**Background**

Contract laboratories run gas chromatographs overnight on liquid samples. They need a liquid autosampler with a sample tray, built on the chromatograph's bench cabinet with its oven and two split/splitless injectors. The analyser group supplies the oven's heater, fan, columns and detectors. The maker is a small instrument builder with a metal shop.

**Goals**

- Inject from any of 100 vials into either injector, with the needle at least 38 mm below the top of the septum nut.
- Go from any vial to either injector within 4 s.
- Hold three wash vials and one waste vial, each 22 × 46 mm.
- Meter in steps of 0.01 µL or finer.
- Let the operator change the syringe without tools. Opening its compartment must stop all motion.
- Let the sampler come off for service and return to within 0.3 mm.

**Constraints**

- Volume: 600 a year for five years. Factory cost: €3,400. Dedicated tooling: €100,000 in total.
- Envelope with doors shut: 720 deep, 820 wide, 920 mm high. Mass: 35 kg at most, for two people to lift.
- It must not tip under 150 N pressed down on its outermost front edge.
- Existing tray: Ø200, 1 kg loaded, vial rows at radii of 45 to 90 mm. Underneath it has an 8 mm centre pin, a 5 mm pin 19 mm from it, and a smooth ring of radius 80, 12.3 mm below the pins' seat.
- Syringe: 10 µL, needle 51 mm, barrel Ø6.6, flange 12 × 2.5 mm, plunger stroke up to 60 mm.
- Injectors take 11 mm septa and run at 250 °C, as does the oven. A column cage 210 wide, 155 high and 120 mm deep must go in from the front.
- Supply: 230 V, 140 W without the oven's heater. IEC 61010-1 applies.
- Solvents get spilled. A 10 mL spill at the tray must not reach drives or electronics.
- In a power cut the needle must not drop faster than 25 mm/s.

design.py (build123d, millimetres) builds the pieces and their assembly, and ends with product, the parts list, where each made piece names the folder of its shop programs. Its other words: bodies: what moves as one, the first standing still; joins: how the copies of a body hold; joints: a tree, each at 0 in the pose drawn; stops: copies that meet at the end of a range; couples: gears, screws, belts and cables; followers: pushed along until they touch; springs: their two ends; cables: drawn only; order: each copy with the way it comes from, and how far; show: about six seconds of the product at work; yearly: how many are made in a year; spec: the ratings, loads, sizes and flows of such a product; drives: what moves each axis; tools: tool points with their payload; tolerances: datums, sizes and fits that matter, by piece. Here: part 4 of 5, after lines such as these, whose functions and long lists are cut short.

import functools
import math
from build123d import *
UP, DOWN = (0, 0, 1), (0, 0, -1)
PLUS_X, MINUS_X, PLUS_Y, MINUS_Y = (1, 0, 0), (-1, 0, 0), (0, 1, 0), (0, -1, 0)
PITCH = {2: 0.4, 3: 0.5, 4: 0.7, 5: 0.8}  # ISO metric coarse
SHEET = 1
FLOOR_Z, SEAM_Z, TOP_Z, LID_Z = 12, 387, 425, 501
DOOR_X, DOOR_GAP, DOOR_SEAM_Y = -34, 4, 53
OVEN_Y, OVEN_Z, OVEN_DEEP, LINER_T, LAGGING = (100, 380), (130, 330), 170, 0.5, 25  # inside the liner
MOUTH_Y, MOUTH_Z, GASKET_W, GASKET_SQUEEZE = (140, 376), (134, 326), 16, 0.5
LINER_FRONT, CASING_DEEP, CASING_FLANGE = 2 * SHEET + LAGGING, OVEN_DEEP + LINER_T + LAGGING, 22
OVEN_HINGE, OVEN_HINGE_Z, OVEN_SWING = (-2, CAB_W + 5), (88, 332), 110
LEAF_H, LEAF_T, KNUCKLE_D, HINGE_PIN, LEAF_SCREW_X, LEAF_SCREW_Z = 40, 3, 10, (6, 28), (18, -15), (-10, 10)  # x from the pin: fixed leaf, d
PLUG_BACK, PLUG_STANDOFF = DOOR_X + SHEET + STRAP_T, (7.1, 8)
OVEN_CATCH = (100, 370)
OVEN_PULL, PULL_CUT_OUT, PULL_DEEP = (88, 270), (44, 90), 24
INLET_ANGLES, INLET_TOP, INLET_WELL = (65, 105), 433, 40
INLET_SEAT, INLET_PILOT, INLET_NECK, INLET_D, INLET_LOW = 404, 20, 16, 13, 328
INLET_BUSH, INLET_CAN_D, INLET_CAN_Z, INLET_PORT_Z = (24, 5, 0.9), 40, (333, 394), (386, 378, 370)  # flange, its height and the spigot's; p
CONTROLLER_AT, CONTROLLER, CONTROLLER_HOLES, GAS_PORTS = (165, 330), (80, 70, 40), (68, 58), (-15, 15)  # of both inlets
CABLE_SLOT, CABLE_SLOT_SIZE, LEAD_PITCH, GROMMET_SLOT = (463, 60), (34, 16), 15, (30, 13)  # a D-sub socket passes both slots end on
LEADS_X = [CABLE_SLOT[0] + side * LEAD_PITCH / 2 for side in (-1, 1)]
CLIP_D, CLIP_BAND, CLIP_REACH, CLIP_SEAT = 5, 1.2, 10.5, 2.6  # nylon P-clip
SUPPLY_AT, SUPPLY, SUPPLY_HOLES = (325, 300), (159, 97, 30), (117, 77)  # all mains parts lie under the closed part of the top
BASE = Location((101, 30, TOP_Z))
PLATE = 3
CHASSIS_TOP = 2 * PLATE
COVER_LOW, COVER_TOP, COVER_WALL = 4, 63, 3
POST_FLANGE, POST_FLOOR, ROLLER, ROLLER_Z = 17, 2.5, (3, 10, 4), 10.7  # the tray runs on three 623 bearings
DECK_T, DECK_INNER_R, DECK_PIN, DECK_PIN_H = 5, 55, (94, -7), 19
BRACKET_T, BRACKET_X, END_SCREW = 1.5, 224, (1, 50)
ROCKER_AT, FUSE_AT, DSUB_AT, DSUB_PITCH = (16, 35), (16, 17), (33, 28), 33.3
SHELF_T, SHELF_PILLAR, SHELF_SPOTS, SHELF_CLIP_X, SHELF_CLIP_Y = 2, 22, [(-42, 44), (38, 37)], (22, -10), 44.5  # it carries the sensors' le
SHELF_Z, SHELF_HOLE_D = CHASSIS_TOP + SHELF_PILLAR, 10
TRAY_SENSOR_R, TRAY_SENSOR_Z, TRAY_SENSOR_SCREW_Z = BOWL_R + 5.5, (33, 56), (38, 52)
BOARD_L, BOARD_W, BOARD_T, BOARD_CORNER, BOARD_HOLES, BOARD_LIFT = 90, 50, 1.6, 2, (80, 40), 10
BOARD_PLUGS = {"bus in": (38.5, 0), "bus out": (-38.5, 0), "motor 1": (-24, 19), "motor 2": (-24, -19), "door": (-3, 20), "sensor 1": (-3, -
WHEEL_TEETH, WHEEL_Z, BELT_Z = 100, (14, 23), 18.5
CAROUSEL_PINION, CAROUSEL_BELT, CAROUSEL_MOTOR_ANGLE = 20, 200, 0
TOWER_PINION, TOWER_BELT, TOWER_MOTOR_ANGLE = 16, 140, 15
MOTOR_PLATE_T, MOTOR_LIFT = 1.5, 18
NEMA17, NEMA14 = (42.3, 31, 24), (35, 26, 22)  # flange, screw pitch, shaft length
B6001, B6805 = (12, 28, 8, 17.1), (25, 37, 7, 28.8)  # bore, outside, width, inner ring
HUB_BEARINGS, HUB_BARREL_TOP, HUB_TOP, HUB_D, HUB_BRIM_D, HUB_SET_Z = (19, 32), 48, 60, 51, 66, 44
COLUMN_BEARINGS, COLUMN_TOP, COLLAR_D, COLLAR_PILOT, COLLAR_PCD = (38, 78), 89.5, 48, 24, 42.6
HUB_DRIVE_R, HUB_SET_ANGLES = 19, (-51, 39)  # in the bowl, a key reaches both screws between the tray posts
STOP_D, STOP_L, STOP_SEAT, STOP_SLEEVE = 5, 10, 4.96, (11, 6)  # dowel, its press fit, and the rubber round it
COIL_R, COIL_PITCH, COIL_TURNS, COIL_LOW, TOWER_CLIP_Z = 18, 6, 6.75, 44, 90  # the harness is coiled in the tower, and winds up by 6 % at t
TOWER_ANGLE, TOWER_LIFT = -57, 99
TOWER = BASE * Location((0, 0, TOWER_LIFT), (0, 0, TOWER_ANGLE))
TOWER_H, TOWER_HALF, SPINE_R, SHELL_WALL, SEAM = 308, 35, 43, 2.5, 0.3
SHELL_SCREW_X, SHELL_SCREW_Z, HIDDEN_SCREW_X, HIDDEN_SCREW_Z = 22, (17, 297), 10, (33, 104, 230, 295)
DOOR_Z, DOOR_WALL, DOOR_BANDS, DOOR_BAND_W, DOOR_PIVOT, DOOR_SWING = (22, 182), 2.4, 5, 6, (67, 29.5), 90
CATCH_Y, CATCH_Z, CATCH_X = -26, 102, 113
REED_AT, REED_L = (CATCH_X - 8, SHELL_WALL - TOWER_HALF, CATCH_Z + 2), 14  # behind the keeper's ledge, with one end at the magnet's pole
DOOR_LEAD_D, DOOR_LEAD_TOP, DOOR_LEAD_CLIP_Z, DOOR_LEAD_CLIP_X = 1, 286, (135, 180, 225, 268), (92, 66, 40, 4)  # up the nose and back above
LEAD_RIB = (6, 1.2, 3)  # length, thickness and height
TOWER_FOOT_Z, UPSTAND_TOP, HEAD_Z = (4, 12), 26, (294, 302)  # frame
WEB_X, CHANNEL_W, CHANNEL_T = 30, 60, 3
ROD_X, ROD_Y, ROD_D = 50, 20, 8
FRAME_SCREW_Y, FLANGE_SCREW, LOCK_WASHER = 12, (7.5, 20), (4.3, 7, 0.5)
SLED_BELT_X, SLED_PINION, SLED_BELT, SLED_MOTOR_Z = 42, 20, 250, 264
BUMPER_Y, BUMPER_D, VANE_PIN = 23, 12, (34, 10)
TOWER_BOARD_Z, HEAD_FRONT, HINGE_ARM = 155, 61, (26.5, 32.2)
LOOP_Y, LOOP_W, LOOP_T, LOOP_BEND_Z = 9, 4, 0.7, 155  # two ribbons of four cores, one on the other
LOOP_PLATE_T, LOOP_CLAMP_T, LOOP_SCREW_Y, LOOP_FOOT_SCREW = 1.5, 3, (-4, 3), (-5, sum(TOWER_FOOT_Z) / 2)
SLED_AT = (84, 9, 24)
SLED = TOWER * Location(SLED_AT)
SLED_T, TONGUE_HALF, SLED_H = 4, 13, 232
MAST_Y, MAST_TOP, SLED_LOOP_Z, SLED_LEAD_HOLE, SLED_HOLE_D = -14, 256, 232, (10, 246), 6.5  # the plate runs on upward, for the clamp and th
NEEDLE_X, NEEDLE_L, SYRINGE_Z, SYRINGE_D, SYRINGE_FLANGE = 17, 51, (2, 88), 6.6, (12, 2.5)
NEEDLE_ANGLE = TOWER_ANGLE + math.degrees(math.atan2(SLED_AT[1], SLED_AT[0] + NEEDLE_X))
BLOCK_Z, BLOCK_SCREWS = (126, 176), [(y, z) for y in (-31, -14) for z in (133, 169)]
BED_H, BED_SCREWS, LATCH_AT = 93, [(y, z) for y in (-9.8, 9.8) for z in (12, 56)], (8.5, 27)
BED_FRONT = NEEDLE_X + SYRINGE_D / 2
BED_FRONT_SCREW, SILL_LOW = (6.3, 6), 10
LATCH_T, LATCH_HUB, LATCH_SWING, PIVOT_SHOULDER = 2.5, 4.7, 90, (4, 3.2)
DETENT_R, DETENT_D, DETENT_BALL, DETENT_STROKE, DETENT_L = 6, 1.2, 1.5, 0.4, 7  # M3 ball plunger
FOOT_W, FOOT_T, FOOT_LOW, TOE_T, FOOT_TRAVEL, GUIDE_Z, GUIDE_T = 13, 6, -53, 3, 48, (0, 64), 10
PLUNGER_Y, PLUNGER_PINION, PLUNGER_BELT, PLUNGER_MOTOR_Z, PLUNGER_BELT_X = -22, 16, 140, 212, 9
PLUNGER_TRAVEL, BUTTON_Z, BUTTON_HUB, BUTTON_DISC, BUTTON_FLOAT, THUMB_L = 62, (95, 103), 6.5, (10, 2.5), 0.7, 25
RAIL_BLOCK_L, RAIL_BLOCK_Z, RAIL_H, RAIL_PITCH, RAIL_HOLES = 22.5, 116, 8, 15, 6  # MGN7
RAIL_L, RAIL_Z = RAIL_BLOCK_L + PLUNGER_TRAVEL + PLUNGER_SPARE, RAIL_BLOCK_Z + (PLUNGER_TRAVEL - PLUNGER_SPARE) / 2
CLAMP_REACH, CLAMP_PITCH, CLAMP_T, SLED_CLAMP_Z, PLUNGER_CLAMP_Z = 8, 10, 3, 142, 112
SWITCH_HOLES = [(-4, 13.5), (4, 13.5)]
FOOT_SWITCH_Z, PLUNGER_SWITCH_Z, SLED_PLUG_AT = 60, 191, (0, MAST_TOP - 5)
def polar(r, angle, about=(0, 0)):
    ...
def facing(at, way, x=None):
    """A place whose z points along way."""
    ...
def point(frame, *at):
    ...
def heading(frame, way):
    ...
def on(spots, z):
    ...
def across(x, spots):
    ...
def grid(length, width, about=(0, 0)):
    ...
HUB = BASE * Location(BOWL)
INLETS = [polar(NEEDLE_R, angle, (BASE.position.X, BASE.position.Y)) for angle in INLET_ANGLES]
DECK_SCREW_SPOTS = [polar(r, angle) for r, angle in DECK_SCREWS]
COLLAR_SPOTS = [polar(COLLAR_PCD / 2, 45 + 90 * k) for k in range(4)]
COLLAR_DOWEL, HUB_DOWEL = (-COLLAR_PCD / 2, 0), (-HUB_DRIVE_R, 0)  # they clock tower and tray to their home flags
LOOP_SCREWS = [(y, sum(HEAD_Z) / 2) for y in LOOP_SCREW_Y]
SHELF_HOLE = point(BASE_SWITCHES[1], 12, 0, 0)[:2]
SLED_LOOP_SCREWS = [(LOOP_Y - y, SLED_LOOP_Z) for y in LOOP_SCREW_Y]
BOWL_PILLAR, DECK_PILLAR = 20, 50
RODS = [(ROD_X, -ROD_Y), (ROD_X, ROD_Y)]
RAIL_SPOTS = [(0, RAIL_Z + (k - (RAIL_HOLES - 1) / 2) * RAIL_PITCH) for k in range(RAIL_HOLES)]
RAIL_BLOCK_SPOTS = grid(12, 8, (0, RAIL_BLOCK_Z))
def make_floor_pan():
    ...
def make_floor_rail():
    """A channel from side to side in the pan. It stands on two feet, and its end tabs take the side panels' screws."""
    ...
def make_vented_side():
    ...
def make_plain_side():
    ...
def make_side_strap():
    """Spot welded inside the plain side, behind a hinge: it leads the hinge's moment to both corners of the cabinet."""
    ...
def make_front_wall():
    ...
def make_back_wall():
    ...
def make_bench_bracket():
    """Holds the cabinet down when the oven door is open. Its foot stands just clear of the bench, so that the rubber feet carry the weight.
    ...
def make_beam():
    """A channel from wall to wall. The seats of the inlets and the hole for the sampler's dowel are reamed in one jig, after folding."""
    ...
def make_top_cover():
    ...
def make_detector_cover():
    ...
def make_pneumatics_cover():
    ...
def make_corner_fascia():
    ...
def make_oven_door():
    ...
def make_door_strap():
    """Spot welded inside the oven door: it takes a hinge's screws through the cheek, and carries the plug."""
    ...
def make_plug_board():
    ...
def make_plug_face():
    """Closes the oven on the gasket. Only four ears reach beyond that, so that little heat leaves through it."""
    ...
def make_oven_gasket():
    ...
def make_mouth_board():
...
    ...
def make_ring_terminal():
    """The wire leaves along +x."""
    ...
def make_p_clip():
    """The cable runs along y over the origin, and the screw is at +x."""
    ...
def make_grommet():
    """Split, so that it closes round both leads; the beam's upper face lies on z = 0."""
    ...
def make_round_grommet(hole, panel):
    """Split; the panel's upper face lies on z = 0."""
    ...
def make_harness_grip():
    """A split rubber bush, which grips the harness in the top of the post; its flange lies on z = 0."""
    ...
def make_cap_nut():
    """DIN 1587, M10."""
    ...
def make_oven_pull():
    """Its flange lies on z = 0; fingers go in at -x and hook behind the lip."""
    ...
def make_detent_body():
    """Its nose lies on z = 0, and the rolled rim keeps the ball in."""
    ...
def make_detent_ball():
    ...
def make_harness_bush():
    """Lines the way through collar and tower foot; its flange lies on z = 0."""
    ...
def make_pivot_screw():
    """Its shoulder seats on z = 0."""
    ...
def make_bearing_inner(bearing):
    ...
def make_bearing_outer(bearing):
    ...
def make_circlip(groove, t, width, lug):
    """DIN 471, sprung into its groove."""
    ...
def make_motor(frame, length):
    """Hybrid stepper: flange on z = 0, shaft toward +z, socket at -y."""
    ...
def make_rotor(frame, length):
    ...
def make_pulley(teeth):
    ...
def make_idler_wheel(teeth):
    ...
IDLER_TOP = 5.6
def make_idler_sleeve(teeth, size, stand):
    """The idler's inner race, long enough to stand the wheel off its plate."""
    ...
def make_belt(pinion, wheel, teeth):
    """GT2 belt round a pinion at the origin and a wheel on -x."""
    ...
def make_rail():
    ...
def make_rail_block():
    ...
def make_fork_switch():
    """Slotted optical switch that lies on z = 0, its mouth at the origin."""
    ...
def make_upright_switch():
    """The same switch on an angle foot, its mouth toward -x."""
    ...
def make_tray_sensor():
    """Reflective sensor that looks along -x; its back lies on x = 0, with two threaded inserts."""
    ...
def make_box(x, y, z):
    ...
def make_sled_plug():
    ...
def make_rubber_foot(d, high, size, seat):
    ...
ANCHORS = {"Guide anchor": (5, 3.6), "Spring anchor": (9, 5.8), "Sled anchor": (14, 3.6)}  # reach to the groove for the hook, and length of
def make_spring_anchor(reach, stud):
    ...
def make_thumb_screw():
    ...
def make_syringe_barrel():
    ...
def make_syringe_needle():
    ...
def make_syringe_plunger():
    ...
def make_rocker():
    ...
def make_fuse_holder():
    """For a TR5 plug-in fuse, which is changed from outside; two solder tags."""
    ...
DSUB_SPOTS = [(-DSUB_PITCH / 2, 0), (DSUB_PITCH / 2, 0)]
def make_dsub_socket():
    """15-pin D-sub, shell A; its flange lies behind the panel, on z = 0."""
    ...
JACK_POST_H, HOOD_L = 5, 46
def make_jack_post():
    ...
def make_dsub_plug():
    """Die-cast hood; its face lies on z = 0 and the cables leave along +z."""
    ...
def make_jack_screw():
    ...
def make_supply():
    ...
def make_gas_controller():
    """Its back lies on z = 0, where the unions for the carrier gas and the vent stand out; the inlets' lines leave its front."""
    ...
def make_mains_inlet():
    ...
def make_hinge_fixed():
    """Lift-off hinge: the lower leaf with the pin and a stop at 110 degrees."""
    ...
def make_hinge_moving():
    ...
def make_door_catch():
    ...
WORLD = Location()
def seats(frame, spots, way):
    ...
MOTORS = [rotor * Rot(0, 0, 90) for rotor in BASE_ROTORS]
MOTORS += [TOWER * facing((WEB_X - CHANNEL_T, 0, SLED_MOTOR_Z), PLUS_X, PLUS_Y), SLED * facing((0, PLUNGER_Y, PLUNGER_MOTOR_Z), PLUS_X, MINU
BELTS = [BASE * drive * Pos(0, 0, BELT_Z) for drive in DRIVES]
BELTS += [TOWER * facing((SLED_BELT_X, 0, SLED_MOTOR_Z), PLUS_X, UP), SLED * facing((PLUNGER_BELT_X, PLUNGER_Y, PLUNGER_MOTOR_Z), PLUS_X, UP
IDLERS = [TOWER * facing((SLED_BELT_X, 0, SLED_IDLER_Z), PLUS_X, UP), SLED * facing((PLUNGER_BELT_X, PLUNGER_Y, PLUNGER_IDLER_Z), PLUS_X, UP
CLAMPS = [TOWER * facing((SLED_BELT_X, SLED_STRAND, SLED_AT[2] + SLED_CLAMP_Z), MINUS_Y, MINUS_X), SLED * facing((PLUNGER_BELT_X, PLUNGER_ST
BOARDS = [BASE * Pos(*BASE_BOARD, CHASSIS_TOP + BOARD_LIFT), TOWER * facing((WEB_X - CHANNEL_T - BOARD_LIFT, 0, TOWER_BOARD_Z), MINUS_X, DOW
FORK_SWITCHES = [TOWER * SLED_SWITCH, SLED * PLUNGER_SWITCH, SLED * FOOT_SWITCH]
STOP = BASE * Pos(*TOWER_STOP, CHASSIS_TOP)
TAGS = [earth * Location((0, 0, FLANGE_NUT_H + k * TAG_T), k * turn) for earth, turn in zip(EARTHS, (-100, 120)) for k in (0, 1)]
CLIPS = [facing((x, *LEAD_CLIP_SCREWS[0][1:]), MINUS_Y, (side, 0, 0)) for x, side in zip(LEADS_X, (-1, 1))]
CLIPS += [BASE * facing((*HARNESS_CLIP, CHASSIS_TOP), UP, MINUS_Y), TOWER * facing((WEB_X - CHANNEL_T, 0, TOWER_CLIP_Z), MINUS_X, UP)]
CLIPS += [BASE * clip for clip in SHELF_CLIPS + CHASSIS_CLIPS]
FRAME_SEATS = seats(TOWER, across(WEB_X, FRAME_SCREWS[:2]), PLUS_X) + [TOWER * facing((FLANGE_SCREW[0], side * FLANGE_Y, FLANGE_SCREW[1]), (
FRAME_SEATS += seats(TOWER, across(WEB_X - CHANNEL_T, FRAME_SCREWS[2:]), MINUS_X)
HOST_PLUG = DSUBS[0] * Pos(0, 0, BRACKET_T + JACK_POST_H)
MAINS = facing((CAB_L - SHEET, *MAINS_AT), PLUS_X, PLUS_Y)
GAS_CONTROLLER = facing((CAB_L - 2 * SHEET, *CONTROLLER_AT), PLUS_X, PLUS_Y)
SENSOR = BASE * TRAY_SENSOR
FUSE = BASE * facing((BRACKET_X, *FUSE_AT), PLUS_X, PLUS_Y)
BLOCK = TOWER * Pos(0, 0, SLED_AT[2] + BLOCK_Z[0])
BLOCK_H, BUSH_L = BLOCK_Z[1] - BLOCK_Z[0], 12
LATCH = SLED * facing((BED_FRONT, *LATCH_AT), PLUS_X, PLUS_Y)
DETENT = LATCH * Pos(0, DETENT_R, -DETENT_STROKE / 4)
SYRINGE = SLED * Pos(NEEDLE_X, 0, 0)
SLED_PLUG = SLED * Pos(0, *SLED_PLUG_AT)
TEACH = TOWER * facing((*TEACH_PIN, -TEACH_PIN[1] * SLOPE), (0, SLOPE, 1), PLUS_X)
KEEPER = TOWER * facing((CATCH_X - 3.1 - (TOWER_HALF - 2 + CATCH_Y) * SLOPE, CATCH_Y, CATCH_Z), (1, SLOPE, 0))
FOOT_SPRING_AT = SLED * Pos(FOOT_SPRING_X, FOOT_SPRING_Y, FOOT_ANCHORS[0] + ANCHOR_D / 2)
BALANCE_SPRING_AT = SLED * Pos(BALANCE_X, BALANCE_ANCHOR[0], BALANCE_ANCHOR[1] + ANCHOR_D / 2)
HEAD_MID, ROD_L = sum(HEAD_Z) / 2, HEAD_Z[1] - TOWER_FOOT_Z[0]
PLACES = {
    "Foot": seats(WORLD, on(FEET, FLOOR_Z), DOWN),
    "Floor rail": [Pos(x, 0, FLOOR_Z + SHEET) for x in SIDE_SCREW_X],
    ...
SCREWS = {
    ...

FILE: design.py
    "Deck screw": ("ISO10642 M3x20", seats(BASE, on(DECK_SCREW_SPOTS, COVER_TOP + DECK_T), UP)),
    "Hub screw": ("ISO4026 M3x10", [HUB * facing((*polar(B6001[1] / 2 + 9.98, angle), HUB_SET_Z), (*polar(1, angle), 0)) for angle in HUB_SET_ANGLES]),
    "Collar screw": ("ISO4762 M3x30", seats(TOWER, on(COLLAR_SPOTS, TOWER_FOOT_Z[1]), UP)),
    "Frame screw": ("ISO7045 M4x10", [seat * Pos(0, 0, LOCK_WASHER[2]) for seat in FRAME_SEATS]),
    "Rod screw": ("ISO4026 M3x5", [TOWER * facing((x, y + math.copysign(ROD_D / 2 + 5, y), sum(span) / 2), (0, y, 0)) for span in (TOWER_FOOT_Z, HEAD_Z) for x, y in RODS]),
    "Hinge rod screw": ("ISO4026 M3x4", seats(TOWER, [(DOOR_PIVOT[0] + 5.5, DOOR_PIVOT[1], HEAD_MID)], PLUS_X)),
    "Sled motor screw": ("ISO4762 M3x6", seats(MOTORS[2], on(grid(NEMA17[1], NEMA17[1]), CHANNEL_T), UP)),
    "Sled idler screw": ("ISO4762 M4x25", [IDLERS[0] * Pos(0, 0, IDLER_TOP)]),
    "Loop screw": ("ISO7045 M3x10", seats(TOWER, across(HEAD_FRONT + LOOP_PLATE_T + LOOP_CLAMP_T, LOOP_SCREWS), PLUS_X)),
    "Loop plate screw": ("ISO7045 M3x6", seats(TOWER, across(HEAD_FRONT + LOOP_PLATE_T, [LOOP_FOOT_SCREW]), PLUS_X)),
    "Sled loop screw": ("ISO7045 M3x8", seats(SLED, across(-LOOP_CLAMP_T, SLED_LOOP_SCREWS), MINUS_X)),
    "Web screw": ("ISO10642 M3x8", seats(BOARDS[1], on(grid(*BOARD_HOLES), -BOARD_LIFT - CHANNEL_T), DOWN)),
    "Tower board screw": ("ISO7045 M3x6", seats(BOARDS[1], on(grid(*BOARD_HOLES), BOARD_T), UP)),
    "Fork switch screw": ("ISO7045 M3x10", [switch * Pos(*spot, 6) for switch in FORK_SWITCHES for spot in SWITCH_HOLES]),
    "Shell screw": ("ISO7045 M3x5", seats(TOWER, [(SHELL_SCREW_X, -FLANGE_Y - 2, z) for z in SHELL_SCREW_Z], MINUS_Y)),
    "Inner shell screw": ("TAPPING 2.9x9.5", seats(TOWER, [(HIDDEN_SCREW_X, FLANGE_Y - CHANNEL_T, z) for z in HIDDEN_SCREW_Z], MINUS_Y)),
    "Block screw": ("ISO10642 M3x12", seats(SLED, across(SLED_T, BLOCK_SCREWS), PLUS_X)),
    "Bed screw": ("ISO7045 M3x20", seats(SLED, across(-GUIDE_T, BED_SCREWS), MINUS_X) + seats(SLED, across(BED_FRONT, [BED_FRONT_SCREW]), PLUS_X)),
    "Toe screw": ("ISO10642 M3x10", seats(SLED, [(-FOOT_T / 2 - 0.1, 0, FOOT_LOW)], DOWN)),

    "Rail screw": ("ISO4762 M2x6", seats(SLED, across(SLED_T + 2.5, RAIL_SPOTS), PLUS_X)),
    "Carriage screw": ("ISO4762 M2x10", seats(SLED, across(SLED_T + RAIL_H + 8, RAIL_BLOCK_SPOTS), PLUS_X)),
    "Plunger motor screw": ("ISO7045 M3x8", seats(MOTORS[3], on(grid(NEMA14[1], NEMA14[1]), SLED_T), UP)),
    "Plunger idler screw": ("ISO4762 M3x14", [IDLERS[1] * Pos(0, 0, IDLER_TOP)]),
    "Clamp screw": ("ISO7045 M3x8", [clamp * Pos(CLAMP_REACH, side * CLAMP_PITCH / 2, CLAMP_T) for clamp in CLAMPS for side in (-1, 1)]),
    "Plug screw": ("ISO7045 M3x10", seats(SLED_PLUG, [(-7, 0, 0)], MINUS_X)),
}
PLACES |= {name: places for name, (_, places) in SCREWS.items()}


def copies(name, piece=None):
    piece = piece or make_screw(SCREWS[name][0])
    return [place * piece for place in PLACES[name]]


if __name__ == "__main__":
    assembly = Compound(children=[
        WORLD * make_floor_pan(),  # Floor pan-1
        *copies("Floor rail", make_floor_rail()),  # Floor rail
        WORLD * make_vented_side(),  # Vented side-1
        WORLD * make_plain_side(),  # Plain side-1
        *copies("Side strap", make_side_strap()),  # Side strap
        WORLD * make_front_wall(),  # Front wall-1
        WORLD * make_back_wall(),  # Back wall-1
        *copies("Bench bracket", make_bench_bracket()),  # Bench bracket
        WORLD * make_beam(),  # Beam-1
        WORLD * make_top_cover(),  # Top cover-1
        *copies("Top stud", make_clinch_stud(4, 10)),  # Top stud
        WORLD * make_detector_cover(),  # Detector cover-1
        WORLD * make_pneumatics_cover(),  # Pneumatics cover-1
        WORLD * make_corner_fascia(),  # Corner fascia-1
        WORLD * make_oven_door(),  # Oven door-1
        *copies("Door strap", make_door_strap()),  # Door strap
        *copies("Strap nut", make_clinch_nut(5)),  # Strap nut
        *copies("Plug standoff", make_ring(4, *PLUG_STANDOFF)),  # Plug standoff
        WORLD * make_plug_board(),  # Plug board-1
        WORLD * make_plug_face(),  # Plug face-1
        facing((DOOR_X, *OVEN_PULL), MINUS_X, PLUS_Y) * make_oven_pull(),  # Oven pull-1
        WORLD * make_oven_liner(),  # Oven liner-1
        WORLD * make_oven_lagging(),  # Oven lagging-1
        WORLD * make_oven_casing(),  # Oven casing-1
        *copies("Casing nut", make_clinch_nut(4)),  # Casing nut
        WORLD * make_mouth_board(),  # Mouth board-1
        WORLD * make_oven_gasket(),  # Oven gasket-1
        Pos(0, 0, TOP_Z) * make_inlet_plate(),  # Inlet plate-1
        *copies("Inlet body", make_inlet_body()),  # Inlet body
        *copies("Inlet bush", make_inlet_bush()),  # Inlet bush
        *copies("Inlet nut", make_nut(16, 24, INLET_NUT_H)),  # Inlet nut
        *copies("Inlet cap", make_cap_nut()),  # Inlet cap
        *copies("Septum", make_ring(0.6, *SEPTUM)),  # Septum
        *copies("Septum nut", make_septum_nut()),  # Septum nut
        GAS_CONTROLLER * make_gas_controller(),  # Gas controller-1
        *copies("Foot", make_rubber_foot(25, FLOOR_Z, 5, 3.4)),  # Foot
        *copies("Pan nut", make_clinch_nut(5)),  # Pan nut
        *copies("Mount nut", make_clinch_nut(4)),  # Mount nut
        *copies("Mount dowel", make_ring(0, 4, 10)),  # Mount dowel
        *copies("Hinge leaf", make_hinge_fixed()),  # Hinge leaf
        *copies("Door leaf", make_hinge_moving()),  # Door leaf
        facing((SHEET, *OVEN_CATCH), MINUS_X) * make_door_catch(),  # Oven catch-1
        Pos(*SUPPLY_AT, FLOOR_Z + SHEET) * make_supply(),  # Supply-1
        MAINS * make_mains_inlet(),  # Mains inlet-1
        *copies("Flange nut", make_flange_nut()),  # Flange nut
        *copies("Ring terminal", make_ring_terminal()),  # Ring terminal
        Pos(*CABLE_SLOT, TOP_Z - SHEET) * make_grommet(),  # Grommet-1
        *copies("Cable clip", make_p_clip()),  # Cable clip
        BASE * make_mounting_plate(),  # Mounting plate-1
        BASE * Pos(0, 0, PLATE) * make_chassis(),  # Chassis-1
        BASE * make_base_cover(),  # Base cover-1
        BASE * make_hatch(),  # Hatch-1
        BASE * Pos(0, 0, COVER_TOP) * make_deck(),  # Deck-1
        BASE * Pos(*polar(*DECK_PIN), COVER_TOP + DECK_T) * make_deck_pin(),  # Deck pin-1
        *copies("Tray post", make_tray_post()),  # Tray post
        *copies("Tray roller", make_ring(*ROLLER)),  # Tray roller
        *copies("Roller pin", make_ring(0, ROLLER[0], 12)),  # Roller pin
        SENSOR * make_tray_sensor(),  # Tray sensor-1
        BASE * Pos(0, 0, SHELF_Z) * make_lead_shelf(),  # Lead shelf-1
        *copies("Shelf pillar", make_nut(3, 5.5, SHELF_PILLAR)),  # Shelf pillar
        BASE * Pos(*SHELF_HOLE, SHELF_Z + SHELF_T) * make_round_grommet(SHELF_HOLE_D, SHELF_T),  # Shelf grommet-1
        BASE * Pos(0, 0, CHASSIS_TOP) * make_connector_bracket(),  # Connector bracket-1
        *copies("Bracket nut", make_clinch_nut(3)),  # Bracket nut
        BASE * facing((BRACKET_X, *ROCKER_AT), PLUS_X, UP) * make_rocker(),  # Power switch-1
        FUSE * make_fuse_holder(),  # Fuse holder-1
        FUSE * Pos(0, 0, -BRACKET_T - 2) * make_nut(10, 12, 2),  # Fuse holder nut-1
        *copies("D-sub socket", make_dsub_socket()),  # D-sub socket
        *copies("Jack post", make_jack_post()),  # Jack post
        HOST_PLUG * make_dsub_plug(),  # Host plug-1
        *copies("Jack screw", make_jack_screw()),  # Jack screw
        *copies("Bowl pillar", make_nut(3, 5.5, BOWL_PILLAR)),  # Bowl pillar
        *copies("Deck pillar", make_nut(3, 5.5, DECK_PILLAR)),  # Deck pillar
        *copies("Motor pillar", make_nut(3, 5.5, MOTOR_LIFT)),  # Motor pillar
        *copies("Board pillar", make_nut(3, 5.5, BOARD_LIFT)),  # Board pillar
        *copies("Drive board", make_drive_board()),  # Drive board
        *copies("Motor plate", make_motor_plate()),  # Motor plate
        *copies("Base motor", make_motor(NEMA17, 34)),  # Base motor
        *copies("Base rotor", make_rotor(NEMA17, 34)),  # Base rotor
        *copies("Pulley 20", make_pulley(20)),  # Pulley 20
        *copies("Pulley 16", make_pulley(16)),  # Pulley 16
        BELTS[0] * make_belt(CAROUSEL_PINION, WHEEL_TEETH, CAROUSEL_BELT),  # Carousel belt-1
        BELTS[1] * make_belt(TOWER_PINION, WHEEL_TEETH, TOWER_BELT),  # Tower belt-1
        *copies("Home flag", make_home_flag()),  # Home flag
        *copies("Home switch", make_upright_switch()),  # Home switch
        *copies("Buffer", make_rubber_foot(BUMPER_D, 6, 3, 2.2)),  # Buffer
        STOP * Pos(0, 0, -PLATE - 0.5) * make_ring(0, STOP_D, STOP_L),  # Tower stop-1
        STOP * make_ring(STOP_D, *STOP_SLEEVE),  # Stop sleeve-1
        HUB * make_hub_post(),  # Hub post-1
        HUB * make_hub_barrel(),  # Hub barrel-1
        *copies("Hub bearing inner", make_bearing_inner(B6001)),  # Hub bearing inner
        *copies("Hub bearing outer", make_bearing_outer(B6001)),  # Hub bearing outer
        HUB * Pos(0, 0, HUB_BEARINGS[0] + B6001[2]) * make_hub_spacer(),  # Hub spacer-1
        HUB * Pos(0, 0, HUB_CLIP_Z - WAVE) * make_ring(12.2, 14.7, WAVE),  # Hub wave washer-1
        HUB * Pos(0, 0, HUB_CLIP_Z) * make_circlip(11.5, 1, 1.8, 3.3),  # Hub circlip-1
        HUB * make_hub_cap(),  # Hub cap-1
        HUB * Pos(*HUB_DOWEL, HUB_BARREL_TOP - 5) * make_ring(0, 3, 10),  # Hub dowel-1
        BASE * make_tower_post(),  # Tower post-1
        BASE * Pos(0, 0, TOWER_POST_TOP) * make_harness_grip(),  # Harness grip-1
        BASE * make_column(),  # Column-1
        *copies("Column bearing inner", make_bearing_inner(B6805)),  # Column bearing inner
        *copies("Column bearing outer", make_bearing_outer(B6805)),  # Column bearing outer
        BASE * Pos(0, 0, COLUMN_BEARINGS[0] + B6805[2]) * make_column_spacer(),  # Column spacer-1
        BASE * Pos(0, 0, COLUMN_CLIP_Z - WAVE) * make_ring(25.2, 28.7, WAVE),  # Column wave washer-1
        BASE * Pos(0, 0, COLUMN_CLIP_Z) * make_circlip(23.9, 1.2, 3, 4.4),  # Column circlip-1
        BASE * Rot(0, 0, TOWER_ANGLE) * make_collar(),  # Collar-1
        TOWER * Pos(*COLLAR_DOWEL, COLUMN_TOP - TOWER_LIFT - 4) * make_ring(0, 3, 24),  # Collar dowel-1
        BASE * facing((0, 0, COLLAR_STEP), DOWN) * make_harness_bush(),  # Harness bush-1
        TOWER * make_tower_foot(),  # Tower foot-1
        TOWER * make_frame(),  # Frame-1
        *copies("Lock washer", make_ring(*LOCK_WASHER)),  # Lock washer
        TOWER * make_head_plate(),  # Head plate-1
        TOWER * Pos(HEAD_FRONT, 0, 0) * make_loop_plate(),  # Loop plate-1
        *copies("Loop clamp", make_loop_clamp()),  # Loop clamp
        *copies("Guide rod", make_ring(0, ROD_D, ROD_L)),  # Guide rod
        TOWER * Pos(*DOOR_PIVOT, TOWER_FOOT_Z[0]) * make_ring(0, 3, ROD_L),  # Hinge rod-1
        TOWER * make_left_shell(),  # Left shell-1
        TOWER * make_right_shell(),  # Right shell-1
        TOWER * make_door(),  # Door-1
        TOWER * facing((CATCH_X - 2.5, CATCH_Y, CATCH_Z), PLUS_X) * make_ring(0, 6, 3),  # Door magnet-1
        KEEPER * make_ring(3.2, 7, 0.5),  # Keeper-1
        TOWER * Pos(REED_AT) * make_box((-2, 2), (0, 3), (0, REED_L)),  # Door switch-1
        TEACH * make_teach_pin(),  # Teach pin-1
        TEACH * Pos(0, 0, SHELL_WALL) * make_nut(3, 5.5, 2.4),  # Teach pin nut-1
        MOTORS[2] * make_motor(NEMA17, 40),  # Sled motor-1
        MOTORS[2] * make_rotor(NEMA17, 40),  # Sled rotor-1
        IDLERS[0] * make_idler_wheel(SLED_PINION),  # Sled idler-1
        IDLERS[0] * make_idler_sleeve(SLED_PINION, 4, SLED_BELT_X - WEB_X),  # Sled idler race-1
        BELTS[2] * make_belt(SLED_PINION, SLED_PINION, SLED_BELT),  # Sled belt-1
        *copies("Fork switch", make_fork_switch()),  # Fork switch
        BLOCK * make_sled_block(),  # Sled block-1
        *copies("Bush", make_ring(ROD_D + 0.04, 12, BUSH_L)),  # Bush
        BLOCK * Pos(*VANE_PIN, BLOCK_H - 6) * make_ring(0, 3, 16),  # Vane pin-1
        *copies("Belt clamp", make_belt_clamp()),  # Belt clamp
        SLED * make_sled_plate(),  # Sled plate-1
        SLED * make_syringe_bed(),  # Syringe bed-1
        LATCH * make_latch(),  # Latch-1
        LATCH * Pos(0, 0, LATCH_T) * make_ring(4.2, 7, PIVOT_SHOULDER[1] - LATCH_T),  # Latch washer-1
        LATCH * make_pivot_screw(),  # Latch screw-1
        DETENT * make_detent_body(),  # Detent-1
        DETENT * make_detent_ball(),  # Detent ball-1
        SLED * make_foot_guide(),  # Foot guide-1
        SLED * make_foot_bar(),  # Foot bar-1
        SLED * Pos(0, 0, FOOT_LOW) * make_needle_foot(),  # Needle foot-1
        *copies("Guide anchor", make_spring_anchor(*ANCHORS["Guide anchor"])),  # Guide anchor
        *copies("Spring anchor", make_spring_anchor(*ANCHORS["Spring anchor"])),  # Spring anchor
        *copies("Sled anchor", make_spring_anchor(*ANCHORS["Sled anchor"])),  # Sled anchor
        FOOT_SPRING_AT * make_foot_spring(),  # Foot spring-1
        BALANCE_SPRING_AT * make_balance_spring(),  # Balance spring-1
        SLED * facing((SLED_T, 0, RAIL_Z), PLUS_X, UP) * make_rail(),  # Rail-1
        SLED * facing((SLED_T, 0, RAIL_BLOCK_Z), PLUS_X, UP) * make_rail_block(),  # Rail block-1
        *copies("Stop pin", make_ring(0, 3, 10)),  # Stop pin
        SLED * make_plunger_carriage(),  # Plunger carriage-1
        SYRINGE * Pos(0, 0, BUTTON_Z[1] + THUMB_L) * make_thumb_screw(),  # Thumb screw-1
        MOTORS[3] * make_motor(NEMA14, 28),  # Plunger motor-1
        MOTORS[3] * make_rotor(NEMA14, 28),  # Plunger rotor-1
        IDLERS[1] * make_idler_wheel(PLUNGER_PINION),  # Plunger idler-1
        IDLERS[1] * make_idler_sleeve(PLUNGER_PINION, 3, PLUNGER_BELT_X - SLED_T),  # Plunger idler race-1
        BELTS[3] * make_belt(PLUNGER_PINION, PLUNGER_PINION, PLUNGER_BELT),  # Plunger belt-1
        SLED_PLUG * make_sled_plug(),  # Sled plug-1
        SLED * facing((SLED_T, *SLED_LEAD_HOLE), PLUS_X) * make_round_grommet(SLED_HOLE_D, SLED_T),  # Sled grommet-1
        SYRINGE * make_syringe_barrel(),  # Syringe barrel-1
        SYRINGE * Pos(0, 0, SYRINGE_Z[0]) * make_syringe_needle(),  # Syringe needle-1
        SYRINGE * make_syringe_plunger(),  # Syringe plunger-1
        *copies("Foot screw"),  # Foot screw
        *copies("Supply screw"),  # Supply screw
        *copies("Earth stud"),  # Earth stud
        *copies("Beam screw"),  # Beam screw
        *copies("Lead clip screw"),  # Lead clip screw
        *copies("Wall screw"),  # Wall screw
        *copies("Oven screw"),  # Oven screw
        *copies("Plug face screw"),  # Plug face screw
        *copies("Controller screw"),  # Controller screw
        *copies("Catch screw"),  # Catch screw
        *copies("Side screw"),  # Side screw
        *copies("Corner screw"),  # Corner screw
        *copies("Top screw"),  # Top screw
        *copies("Lid screw"),  # Lid screw
        *copies("Fascia screw"),  # Fascia screw
        *copies("Hinge screw"),  # Hinge screw
        *copies("Leaf screw"),  # Leaf screw
        *copies("Plate screw"),  # Plate screw
        *copies("Mount screw"),  # Mount screw
        *copies("Tab screw"),  # Tab screw
        *copies("Bracket screw"),  # Bracket screw
        *copies("Hatch screw"),  # Hatch screw
        *copies("Base clip screw"),  # Base clip screw
        *copies("Tower clip screw"),  # Tower clip screw
        *copies("Sensor clip screw"),  # Sensor clip screw
        *copies("Shelf screw"),  # Shelf screw
        *copies("Post screw"),  # Post screw
        *copies("Pillar screw"),  # Pillar screw
        *copies("Tension screw"),  # Tension screw
        *copies("Base board screw"),  # Base board screw
        *copies("Home switch screw"),  # Home switch screw
        *copies("Buffer screw"),  # Buffer screw
        *copies("Flag screw"),  # Flag screw
        *copies("Base motor screw"),  # Base motor screw
        *copies("Pulley screw"),  # Pulley screw
        *copies("Motor plate screw"),  # Motor plate screw
        *copies("Tray post screw"),  # Tray post screw
        *copies("Sensor screw"),  # Sensor screw
        *copies("Bowl screw"),  # Bowl screw
        *copies("End screw"),  # End screw
        *copies("Deck pin screw"),  # Deck pin screw
        *copies("Deck screw"),  # Deck screw
        *copies("Hub screw"),  # Hub screw
        *copies("Collar screw"),  # Collar screw
        *copies("Frame screw"),  # Frame screw
        *copies("Rod screw"),  # Rod screw
        *copies("Hinge rod screw"),  # Hinge rod screw
        *copies("Sled motor screw"),  # Sled motor screw
        *copies("Sled idler screw"),  # Sled idler screw
        *copies("Loop screw"),  # Loop screw
        *copies("Loop plate screw"),  # Loop plate screw
        *copies("Sled loop screw"),  # Sled loop screw
        *copies("Web screw"),  # Web screw
        *copies("Tower board screw"),  # Tower board screw
        *copies("Fork switch screw"),  # Fork switch screw
        *copies("Shell screw"),  # Shell screw
        *copies("Inner shell screw"),  # Inner shell screw
        *copies("Block screw"),  # Block screw
        *copies("Bed screw"),  # Bed screw
        *copies("Toe screw"),  # Toe screw
        *copies("Rail screw"),  # Rail screw
        *copies("Carriage screw"),  # Carriage screw
        *copies("Plunger motor screw"),  # Plunger motor screw
        *copies("Plunger idler screw"),  # Plunger idler screw
        *copies("Clamp screw"),  # Clamp screw
        *copies("Plug screw"),  # Plug screw
    ])


# ---------------------------------------------------------------- product

def made(name, material, finish, **more):
    return {name: {"folder": name.lower().replace(" ", "_"), "material": material, "finish": finish, **more}}


def bought(name, what, material, finish, grams, **more):
    return {name: {"bought": what, "material": material, "finish": finish, "grams": grams, **more}}


def thread(male, d, start, end, pitch=None):
    return {"male": male, "d": d, "pitch": pitch or PITCH[d], "from": list(start), "to": list(end)}


def taps(d, spots, z0, z1):
    return [thread(False, d, (x, y, z0), (x, y, z1)) for x, y in spots]


def stepper(case, rotor, what, frame, grams):
    return bought(case, what, "laminated steel", "black paint", 0.75 * grams, threads=taps(3, grid(frame[1], frame[1]), 0, -4.5)) | bought(rotor, what, "steel", "ground steel", 0.25 * grams)


def pillar(name, length):
    return bought(name, f"brass pillar M3 x {length}, tapped through, 5.5 across flats", "brass", "brass", round(0.18 * length, 1), threads=taps(3, [(0, 0)], 0, length))


def anchor(name):
    reach, stud = ANCHORS[name]
    return bought(name, f"spring anchor post {ANCHOR_D} x {reach + 2}, grooved, head 5.5, stud M3 x {stud}", "stainless steel 303", "stainless steel", round(0.1 * reach + 0.5, 1), threads=[thread(True, 3, (0, 0, 0), (0, 0, -stud))])


def held_to(*features):
    return {"general": "ISO 2768-mK", "features": list(features)}


def ring_seat(d, levels, band):
    return held_to({"at": [d / 2, 0, levels[0] + 4], "size": band})


def rod_seats(z):
    return held_to(*[{"at": [x, y, z], "position": 0.02} for x, y in RODS])


def belt(name, teeth):
    return bought(name, f"timing belt round-tooth 2 mm, 6 wide, endless, {2 * teeth} long, {teeth} teeth", "rubber", "black rubber", round(0.015 * teeth, 1), flexible=True)


def every(*names):
    """All copies of the pieces named; a name that ends in its number is one copy."""
    return [copy for name in names for copy in ([name] if name.rpartition("-")[2].isdigit() else some(name, *range(1, len(PLACES.get(name, [0])) + 1)))]


def some(name, *numbers):
    return [f"{name}-{k}" for k in numbers]


def put(frame, way, travel, *names):
    return [{"put": [c for name in names for c in ([name] if name[0] == "@" else every(name))], "from": heading(frame, way), "travel": travel}]


def first(name):
    return [{"put": every(name)}]


def fit(name, *numbers, travel=35, way=UP):
    """Copies that come in along their own axis, one step for each direction."""
    steps = {}
    for k in numbers or range(1, len(PLACES[name]) + 1):
        steps.setdefault(tuple(heading(PLACES[name][k - 1], way)), []).append(f"{name}-{k}")
    return [{"put": names, "from": list(way), "travel": travel} for way, names in steps.items()]


def laid(name):
    return [{"put": every(name), "in_place": "wound"}]


def group(name, *steps):
    return [{"group": name, "steps": sum(steps, [])}]


def hinge(name, parent, frame, at=(0, 0, 0), **more):
    return {"name": name, "type": "hinge", "on": parent, "moves": name, "at": point(frame, *at), "axis": heading(frame, UP), **more}


def slide(name, parent, at, travel, **more):
    return {"name": name, "type": "slide", "on": parent, "moves": name, "at": at, "axis": list(UP), "range": list(travel), **more}


def via(body, frame, *stations):
    """Points and directions of a cable, given in a frame of that body."""
    return [[body, point(frame, *at), heading(frame, Vector(way).normalized())] for at, way in stations]


def cable(d, colour, *ways):
    return {"d": d, "finish": colour + " plastic", "through": sum(ways, [])}


def tube(d, metal, *ways):
    return {"d": d, "finish": metal, "through": sum(ways, [])}


def twin(d, colour, apart, *ways):
    """Two leads side by side."""
    return [cable(d, colour, [[body, [round(v + side * w / 2, 3) for v, w in zip(at, apart)], way] for body, at, way in sum(ways, [])]) for side in (-1, 1)]


def plug(body, name, way=UP, aside=0):
    x, y = BOARD_PLUGS[name]
    return via(body, BOARDS[body == "tower"], ((x, y + aside, BOARD_T + 7), way))


def socket(body, k, frame, length):
    return via(body, MOTORS[k], ((0, 3 - frame[0] / 2, 4.5 - length), PLUS_Y))


def terminal(y, way):
    return via("base", Pos(*SUPPLY_AT, FLOOR_Z + SHEET), ((SUPPLY[0] / 2 - 2.5, y, 12), way))


def mains_tab(x, y):
    return via("base", MAINS, ((x, y, -32), DOWN))


def tag(k, way):
    return via("base", TAGS[k], ((16, 0, 1.65), way))


def through_clip(body, k, sense=1, aside=(0, 0)):
    return via(body, CLIPS[k], *[((aside[0], y * sense, CLIP_D / 2 + CLIP_BAND + aside[1]), (0, sense, 0)) for y in (-5, 5)])


def over_shelf(k, z):
    """A sensor's lead: behind the tower's motor at that height, and through both clips of the shelf, beside the other two."""
    aside = polar(1.2, 120 * k - 30)
    return via("base", BASE, ((125, 48.5, z), MINUS_X), ((66, 48.5, z), MINUS_X)) + through_clip("base", 4, -1, aside) + through_clip("base", 5, -1, aside)


def inlet_line(k, port):
    """From a port of an inlet, over the oven, to the front of the gas controller."""
    (x, y), z, lane = INLETS[k], INLET_PORT_Z[port], GAS_PORTS[k]
    start, turn = y + INLET_CAN_D / 2 + 6, CONTROLLER_AT[0] + 15 * k
    return via("base", WORLD, ((x, start, z), PLUS_Y), ((x + turn - start, turn, z), PLUS_X), ((CASING_DEEP + 90, turn, z), PLUS_X)) + via("base", GAS_CONTROLLER, ((lane, 22 - 12 * port, -CONTROLLER[2]), UP))


def door_lead(core):
    """From the tower's board by a slack loop in the spine, for taking the shell off, and through every clip of the left shell to the switch; core is 0 or 1."""
    (x, wall, low), half, side = REED_AT, LEAD_RIB[0] / 2, 2 * core - 1
    lift = 0.1 + (core + 0.5) * (DOOR_LEAD_D + 0.1)
    y, spine = wall + lift, lift + 0.3 - math.sqrt((SPINE_R - SHELL_WALL) ** 2 - DOOR_LEAD_CLIP_X[-1] ** 2)
    slack = [((-4, -20 + side, 145), DOWN), ((-14, -22 + side, 124), MINUS_X), ((-23, -25 + side, 145), UP), ((-14, -33 + side, 265), UP)]
    along = [((DOOR_LEAD_CLIP_X[-1] - half, spine, DOOR_LEAD_TOP), PLUS_X), ((DOOR_LEAD_CLIP_X[-1] + half, spine + 0.3, DOOR_LEAD_TOP), (1, 0.2, 0)), ((24, y, DOOR_LEAD_TOP), (1, 0.05, 0))]
    along += [((at, y, DOOR_LEAD_TOP), PLUS_X) for at in (DOOR_LEAD_CLIP_X[-2] - half, DOOR_LEAD_CLIP_X[0] + half)]
    down = [((x, y, z), DOWN) for z in (DOOR_LEAD_CLIP_Z[-1] + half, DOOR_LEAD_CLIP_Z[0] - half)] + [((x + 1.3 * side, wall + 1.5, low + REED_L), DOWN)]
    return plug("tower", "door", aside=-1.3 * side) + via("tower", TOWER, *slack, *along, *down)


def host_lead(k):
    """From the hood, over the top cover, down through its slot and a grommet, and into a clip."""
    side, x, y = 2 * k - 1, LEADS_X[k], CABLE_SLOT[1]
    return via("base", HOST_PLUG, ((3 * side, 0, HOOD_L - 1), UP)) + via("base", WORLD, ((x - 40, 62.5, 454 + 3 * side), (1, 0, -0.05)), ((x, y, TOP_Z + 1), DOWN), ((x, y, TOP_Z - 5), DOWN)) + through_clip("base", k, -side)


def harness_coil():
    """Up the axis, out into a coil that takes the tower's swing as bending, and through the clip on the web."""
    rise = COIL_PITCH / (2 * math.pi * COIL_R)
    lead_in = [((0, 0, 2), UP), ((-2.4, 3.1, 14.4), (-0.43, 0.39, 1)), ((-12.7, 0.7, 28), (-1, -1.13, 1))]
    turns = [((*polar(COIL_R, 270 + 90 * k), COIL_LOW + k * COIL_PITCH / 4), (*polar(1, 90 * k), rise)) for k in range(round(4 * COIL_TURNS) + 1)]
    lead_out = [((4, 22.3, TOWER_CLIP_Z + 2.3), (-1, -0.15, 0.25)), ((-8.2, 11, TOWER_CLIP_Z + 15), (0.05, -0.7, 1))]
    return via("tower", TOWER, *lead_in, *turns, ((4, -22, TOWER_CLIP_Z - 2), (1, 0, 0.15))) + through_clip("tower", 3) + via("tower", TOWER, *lead_out)


def sled_loop(plug_name, layer, edge):
    """An edge of a ribbon: from the tower's board over the head plate, through a clamp, down the loop plate, and up the sled's back through the other clamp."""
    y, lift = LOOP_Y + edge * (LOOP_W - LOOP_T) / 2, (layer + 0.5) * LOOP_T
    fixed, moving, top = HEAD_FRONT + LOOP_PLATE_T + lift, SLED_AT[0] - lift, HEAD_Z[1] + 0.6 + lift
    r, bend_z = (moving - fixed) / 2, SLED_AT[2] + LOOP_BEND_Z
    return (
        plug("tower", plug_name, aside=edge) + via("tower", TOWER, ((-17 - lift, y, 225), UP), ((-17 - lift, y, 288), UP), ((-2, y, top), PLUS_X), ((fixed - 2.6 - lift, y, top), PLUS_X), ((fixed, y, HEAD_Z[1] - 2), DOWN), ((fixed, y, HEAD_Z[0] - 4), DOWN))
        + via("sled", TOWER, ((fixed, y, bend_z), DOWN), ((fixed + r, y, bend_z - r), PLUS_X), ((moving, y, bend_z), UP), ((moving, y, SLED_AT[2] + SLED_PLUG_AT[1] - 10), UP))
    )


SHEET_STEEL, ALUMINIUM, ACETAL, STAINLESS = "steel DC01", "aluminium 6061-T6", "acetal (POM)", "stainless steel 303"
MILD_STEEL, PPS = "mild steel S235", "PPS-GF40"
PAINT, PLASTIC = "#dcdcd8 paint", "#e0e0dc plastic"
SYRINGE_UNIT = "microlitre syringe 10 uL, fixed needle 51 mm, 26s gauge"
RAIL_UNIT = f"profile rail and carriage miniature 7, standard, {RAIL_L} long, 0.98 kN"

HINGE_UNIT = f"lift-off flag hinge {2 * LEAF_H} x 57 x {LEAF_T}, pin {HINGE_PIN[0]}, with stop at {OVEN_SWING} degrees, screwed"
INSULATING_BOARD = f"calcium silicate board {LAGGING} mm, 225 kg/m3, to 1000 C, cut to size"
DETENT_UNIT = "ball plunger M3 x 7, slot, steel, 1.5 to 3 N"
INLET_TURNS = [angle - NEEDLE_ANGLE for angle in INLET_ANGLES]
TRAY_TURN = -66

pieces = {name: {"bought": size} for name, (size, _) in SCREWS.items()}
for name in ("Floor pan", "Vented side", "Plain side", "Front wall", "Back wall", "Top cover", "Detector cover", "Pneumatics cover", "Corner fascia", "Oven door", "Hatch"):
    pieces |= made(name, SHEET_STEEL, PAINT)
for name in ("Hub spacer", "Column spacer", "Tower foot", "Head plate", "Sled block", "Sled plate", "Belt clamp", "Hub cap", "Collar", "Plunger carriage", "Foot guide"):
    pieces |= made(name, ALUMINIUM, "aluminium")
for name, size in {"Inlet nut": "ISO4035 M16x1.5", "Inlet cap": "DIN1587 M10", "Mount dowel": "ISO2338 4x10", "Hub dowel": "ISO2338 3x10", "Collar dowel": "ISO2338 3x24", "Roller pin": "ISO2338 3x12", "Tray roller": "BEARING 623", "Stop pin": "ISO2338 3x10", "Pan nut": "CLINCH M5", "Strap nut": "CLINCH M5", "Casing nut": "CLINCH M4", "Plug standoff": "STANDOFF M4x8", "Top stud": "STUD M4x10", "Mount nut": "CLINCH M4", "Bracket nut": "CLINCH M3", "Tower stop": f"ISO2338 {STOP_D}x{STOP_L}", "Teach pin nut": "ISO4032 M3", "Power switch": "SWITCH rocker", "Door magnet": "MAGNET 6x3", "Keeper": "ISO7089 M3", "Vane pin": "ISO2338 3x16", "Hub bearing inner": "BEARING 6001", "Hub bearing outer": "BEARING 6001", "Column bearing inner": "BEARING 6805", "Column bearing outer": "BEARING 6805"}.items():
    pieces[name] = {"bought": size}
pieces |= (
    made("Oven liner", "stainless steel 304", "stainless steel")
    | made("Plug face", "stainless steel 304", "stainless steel")
    | made("Oven casing", "aluminium 5052-H32", "aluminium")
    | made("Floor rail", MILD_STEEL, "zinc steel")
    | made("Bench bracket", MILD_STEEL, "zinc steel")
    | made("Side strap", MILD_STEEL, PAINT)
    | made("Door strap", MILD_STEEL, PAINT)
    | made("Inlet plate", SHEET_STEEL, "black paint")
    | made("Inlet bush", "polyimide", "#8a5a34 plastic")
    | made("Septum nut", STAINLESS, "stainless steel", threads=[thread(False, 16, (0, 0, -10), (0, 0, -3), 1.5)])
    | made("Mounting plate", "aluminium 5052-H32", "aluminium")
    | made("Beam", SHEET_STEEL, "zinc steel")
    | made("Chassis", "structural steel S355", "zinc steel")
    | made("Base cover", "ABS", "#e0e0dc paint")
    | made("Deck", ACETAL, "black plastic")
    | made("Deck pin", ACETAL, "black plastic")
    | made("Tray post", ACETAL, "black plastic")
    | made("Connector bracket", SHEET_STEEL, "zinc steel")
    | made("Motor plate", SHEET_STEEL, "zinc steel")
    | made("Lead shelf", SHEET_STEEL, "zinc steel")
    | made("Home flag", "stainless steel 304", "stainless steel")
    | made("Drive board", "FR4", "green plastic")
    | made("Hub post", STAINLESS, "stainless steel")
    | made("Tower post", STAINLESS, "stainless steel")
    | made("Hub barrel", ALUMINIUM, "matt anodised aluminium")
    | made("Column", ALUMINIUM, "matt anodised aluminium")
    | made("Frame", "aluminium 6063-T6", "aluminium")
    | made("Left shell", "ABS", PLASTIC)
    | made("Right shell", "ABS", PLASTIC)
    | made("Door", "PC", "clear")
    | made("Loop plate", SHEET_STEEL, "zinc steel")
    | made("Loop clamp", ACETAL, "white plastic")
    | made("Teach pin", STAINLESS, "stainless steel", threads=[thread(True, 3, (0, 0, 6.5), (0, 0, 1.2))])
    | made("Syringe bed", ACETAL, "#d8dcdc plastic")
    | made("Latch", ACETAL, "#b8a078 plastic")
    | made("Foot bar", ACETAL, "white plastic")
    | made("Needle foot", PPS, "white plastic")
    | made("Foot spring", "spring steel", "steel")
    | made("Balance spring", "spring steel", "steel")
    | stepper("Base motor", "Base rotor", "NEMA stepper motor 17, 42 x 34, D shaft 5, 0.26 N m, 1.3 A", NEMA17, 220)
    | stepper("Sled motor", "Sled rotor", "NEMA stepper motor 17, 42 x 40, D shaft 5, 0.42 N m, 1.7 A", NEMA17, 280)
    | stepper("Plunger motor", "Plunger rotor", "NEMA stepper motor 14, 35 x 28, D shaft 5, 0.12 N m, 1 A", NEMA14, 130)
    | pillar("Bowl pillar", BOWL_PILLAR) | pillar("Deck pillar", DECK_PILLAR) | pillar("Shelf pillar", SHELF_PILLAR) | pillar("Motor pillar", MOTOR_LIFT) | pillar("Board pillar", BOARD_LIFT)
    | belt("Carousel belt", CAROUSEL_BELT) | belt("Tower belt", TOWER_BELT) | belt("Sled belt", SLED_BELT) | belt("Plunger belt", PLUNGER_BELT)
    | bought("Pulley 20", "GT2 pinion, 20 teeth, bore 5, hub 7 long", "aluminium 6061", "aluminium", 6, threads=[thread(False, 3, (2.5, 0, 3.5), (8, 0, 3.5))])
    | bought("Pulley 16", "GT2 pinion, 16 teeth, bore 5, hub 7 long", "aluminium 6061", "aluminium", 4, threads=[thread(False, 3, (2.5, 0, 3.5), (6.4, 0, 3.5))])
    | bought("Sled idler", "ball-bearing idler GT2, 20 teeth, on a stand-off for M4", "aluminium 6061", "aluminium", 3)
    | bought("Sled idler race", "ball-bearing idler GT2, 20 teeth, on a stand-off for M4", "steel", "steel", 4)
    | bought("Plunger idler", "ball-bearing idler GT2, 16 teeth, on a stand-off for M3", "aluminium 6061", "aluminium", 2)
    | bought("Plunger idler race", "ball-bearing idler GT2, 16 teeth, on a stand-off for M3", "steel", "steel", 2)
    | bought("Hub wave washer", f"wave spring washer 12 x 15 x 0.2, three turns, {WAVE_FREE} high when free, 25 N", "spring steel", "bright steel", 0.5, flexible=True)
    | bought("Column wave washer", f"wave spring washer 25 x 29 x 0.3, three turns, {WAVE_FREE} high when free, 60 N", "spring steel", "bright steel", 1.1, flexible=True)
    | bought("Latch washer", "wave spring washer 4.2 x 7 x 0.13, 1.3 high when free, 16 N", "stainless spring steel 301", "bright steel", 0.03, flexible=True)
    | bought("Latch screw", "slotted shoulder screw 4 x 3.2, M3 x 6, low head", "stainless steel 303", "stainless steel", 1.1, threads=[thread(True, 3, (0, 0, 0), (0, 0, -6))])
    | bought("Detent", DETENT_UNIT, "mild steel", "blackened steel", 0.29, threads=[thread(True, 3, (0, 0, -DETENT_L), (0, 0, 0))])
    | bought("Detent ball", DETENT_UNIT, "hardened steel", "hardened steel", 0.014)
    | bought("Lock washer", "serrated safety washer M4, 4.3 x 7 x 0.5", "spring steel", "zinc steel", 0.1)
    | bought("Flange nut", "serrated flange nut M4, class 8, zinc plated", "steel, class 8", "zinc steel", 1.46, threads=taps(4, [(0, 0)], 0, FLANGE_NUT_H))
    | bought("Ring terminal", "crimp ring terminal M4, red, 0.5-1.5 mm2", "copper, tinned", "tin", 0.64)
    | bought("Cable clip", "nylon P-clip 5 mm, 10 wide, M4, black", "PA6", "black plastic", 0.6, flexible=True)
    | bought("Grommet", "split rubber grommet for a slot 30 x 13, two leads of 5, 2 mm panel", "rubber NBR", "black rubber", 2.4, flexible=True)
    | bought("Shelf grommet", f"split rubber grommet for a {SHELF_HOLE_D} mm hole, {SHELF_T} mm panel", "rubber NBR", "black rubber", 0.3, flexible=True)
    | bought("Sled grommet", f"split rubber grommet for a {SLED_HOLE_D} mm hole, {SLED_T} mm panel", "rubber NBR", "black rubber", 0.3, flexible=True)
    | bought("Harness grip", "split rubber grommet for an 18 mm bore, 10 long, grips a lead of 5", "rubber NBR", "black rubber", 3.5, flexible=True)
    | bought("Harness bush", "flanged plain bush 18 x 20 x 17, flange 26, plastic", "PA6", "dark grey plastic", 1.8)
    | bought("Stop sleeve", "rubber buffer sleeve 5 x 11 x 6", "rubber NBR", "black rubber", 0.6)
    | bought("Hub circlip", "shaft circlip DIN 471 12 x 1, groove 11.5 x 1.1", "spring steel", "blackened spring steel", 0.5, flexible=True)
    | bought("Column circlip", "shaft circlip DIN 471 25 x 1.2, groove 23.9 x 1.3", "spring steel", "blackened spring steel", 1.9, flexible=True)
    | bought("Guide rod", f"linear shaft 8 h6 x {ROD_L}, hardened and ground", "hardened shaft steel", "ground steel", 116)
    | bought("Hinge rod", f"ground rod 3 h9 x {ROD_L}, stainless", "stainless steel 304", "stainless steel", 16)
    | bought("Bush", "sintered bronze bush 8 x 12 x 12", "sintered bronze SINT-A50, oil-soaked", "bronze", 5)
    | bought("Rail", RAIL_UNIT, "bearing steel", "ground steel", 19)
    | bought("Rail block", RAIL_UNIT, "bearing steel", "ground steel", 10, threads=taps(2, grid(8, 12), RAIL_H, RAIL_H - 2.5))
    | anchor("Guide anchor") | anchor("Spring anchor") | anchor("Sled anchor")
    | bought("Thumb screw", f"knurled thumb screw M3 x {THUMB_L}, with collar, head 12 x 7.5", "stainless steel 303", "stainless steel", 4.6, threads=[thread(True, 3, (0, 0, 0), (0, 0, -THUMB_L))])
    | bought("Syringe barrel", SYRINGE_UNIT, "glass", "clear", 8)
    | bought("Syringe needle", SYRINGE_UNIT, "stainless steel 304", "stainless steel", 0.07)
    | bought("Syringe plunger", SYRINGE_UNIT, "stainless steel 304", "blackened steel", 1)
    | bought("Septum", "inlet septum 11 mm, pre-pierced", "silicone", "red rubber", 0.3)
    | bought("Home switch", "slotted optical sensor 5 V, angle foot", "PC", "black plastic", 2)
    | bought("Fork switch", "slotted optical sensor 5 V, flat, beam 3 deep", "PC", "black plastic", 2)
    | bought("Tray sensor", "reflective optical sensor 5 V, two M3 inserts", "PC", "black plastic", 2, threads=[thread(False, 3, (0, 0, z), (-4, 0, z)) for z in TRAY_SENSOR_SCREW_Z])
    | bought("Door switch", "reed sensor 5 V, cased", "PA6", "black plastic", 1)
    | bought("Sled plug", "flat-cable junction, 2 x 4 ways, keyed", "PA6", "white plastic", 2)
    | bought("Fuse holder", "panel fuse holder TR5, M10 x 0.75, with fuse 3.15 A slow", "PA6", "black plastic", 2.5, threads=[thread(True, 10, (0, 0, 0), (0, 0, -8), 0.75)])
    | bought("Fuse holder nut", "thin panel nut M10x0.75, hexagon 12, 2 thick, brass", "brass", "nickel", 0.88, threads=[thread(False, 10, (0, 0, 0), (0, 0, 2), 0.75)])
    | bought("D-sub socket", "D-sub socket 15 ways, shell A, with clinch nuts", "zinc steel", "nickel", 8, threads=taps(3, DSUB_SPOTS, 0, -5))
    | bought("Jack post", "D-sub jack post", "brass", "nickel", 1, threads=[thread(True, 3, (0, 0, 0), (0, 0, -5.5)), thread(False, 3, (0, 0, JACK_POST_H), (0, 0, 0.8))])
    | bought("Host plug", "D-sub plug 15 ways in a die-cast hood", "zinc", "#8f8c74 paint", 55)
    | bought("Jack screw", "D-sub thumb screw", "steel", "nickel", 4, threads=[thread(True, 3, (0, 0, -28), (0, 0, -33.4))])
    | bought("Supply", "enclosed power supply 230 V to 24 V 6.5 A, 150 W, 159 x 97 x 30, with terminal cover", "aluminium", "aluminium", 480, threads=taps(3, grid(*SUPPLY_HOLES), 0, 2))
    | bought("Inlet body", "split/splitless injector for 11 mm septa, with glass liner, insulated can, heater 24 V 30 W, Pt100 and thermal fuse", "stainless steel 316", "stainless steel", 190, threads=[
        thread(True, 10, (0, 0, INLET_LOW - INLET_SEAT - INLET_STEM), (0, 0, INLET_LOW - INLET_SEAT - 3), 1.5),
        thread(True, INLET_NECK, (0, 0, INLET_H), (0, 0, INLET_NUT_Z - 2), 1.5),
    ])
    | bought("Gas controller", "two-channel injector controller 24 V 3 A, RS-485: carrier and split valves, Pt100 inputs, heater outputs with cut-out", "aluminium", "aluminium", 380, threads=taps(3, grid(*CONTROLLER_HOLES), 0, -6))
    | bought("Oven lagging", f"mineral-fibre blanket {LAGGING} mm, 96 kg/m3, to 1000 C, cut from the roll", "mineral-fibre felt", "white felt", 560)
    | bought("Mouth board", INSULATING_BOARD, "calcium silicate", "#e8e6e0 plastic", 210)
    | bought("Plug board", INSULATING_BOARD, "calcium silicate", "#e8e6e0 plastic", 415)
    | bought("Oven gasket", f"glass-fibre door tape {GASKET_W} x 7, soft, to 550 C, cut from the roll", "glass-fibre felt", "grey felt", 30)
    | bought("Mains inlet", "IEC appliance inlet C14, 10 A, with fuse, snap-in, 1 mm panel", "PA6", "black plastic", 17)
    | bought("Foot", "rubber cabinet foot 25 x 12 for M5, 14 kg", "rubber", "black rubber", 6)
    | bought("Buffer", "rubber foot 12 x 6, screw hole M3", "rubber", "black rubber", 0.9)
    | bought("Hinge leaf", HINGE_UNIT, "stainless steel 304", "stainless steel", 63)
    | bought("Door leaf", HINGE_UNIT, "stainless steel 304", "stainless steel", 39)
    | bought("Oven catch", "magnetic door stop 20 x 34, M4, 30 N", "steel", "zinc steel", 40, threads=taps(4, [(0, 0)], 0, 9))
    | bought("Oven pull", "snap-in recessed pull for a cut-out 44 x 90, 24 deep, 1 mm panel", "PA6", "light grey plastic", 28)
)


def earth_steps(k):
    """The first nut bites into the panel and fixes the stud; the second holds the terminals."""
    return fit("Earth stud", k) + fit("Flange nut", k) + fit("Ring terminal", 2 * k - 1) + fit("Ring terminal", 2 * k) + fit("Flange nut", k + 2)


def rail_steps(k):
    return group(f"rail {k}", first(f"Floor rail-{k}"), fit("Pan nut", 2 * k - 1, 2 * k, k + 4, k + 6, travel=10)) + put(WORLD, UP, 40, f"@rail {k}")


def side_strap_steps(k):
    return group(f"side strap {k}", first(f"Side strap-{k}"), fit("Strap nut", 2 * k - 1, 2 * k, travel=10)) + put(WORLD, MINUS_Y, 30, f"@side strap {k}")


def door_strap_steps(k):
    nuts = fit("Strap nut", 2 * k + 3, 2 * k + 4, travel=10) + fit("Plug standoff", 2 * k - 1, 2 * k, travel=10, way=DOWN)
    return group(f"door strap {k}", first(f"Door strap-{k}"), nuts) + put(WORLD, PLUS_X, 40, f"@door strap {k}")


oven_steps = group("oven", first("Oven casing"), fit("Casing nut", travel=10), put(WORLD, MINUS_X, 230, "Oven lagging"), put(WORLD, MINUS_X, 200, "Oven liner"), put(WORLD, MINUS_X, 40, "Mouth board"))
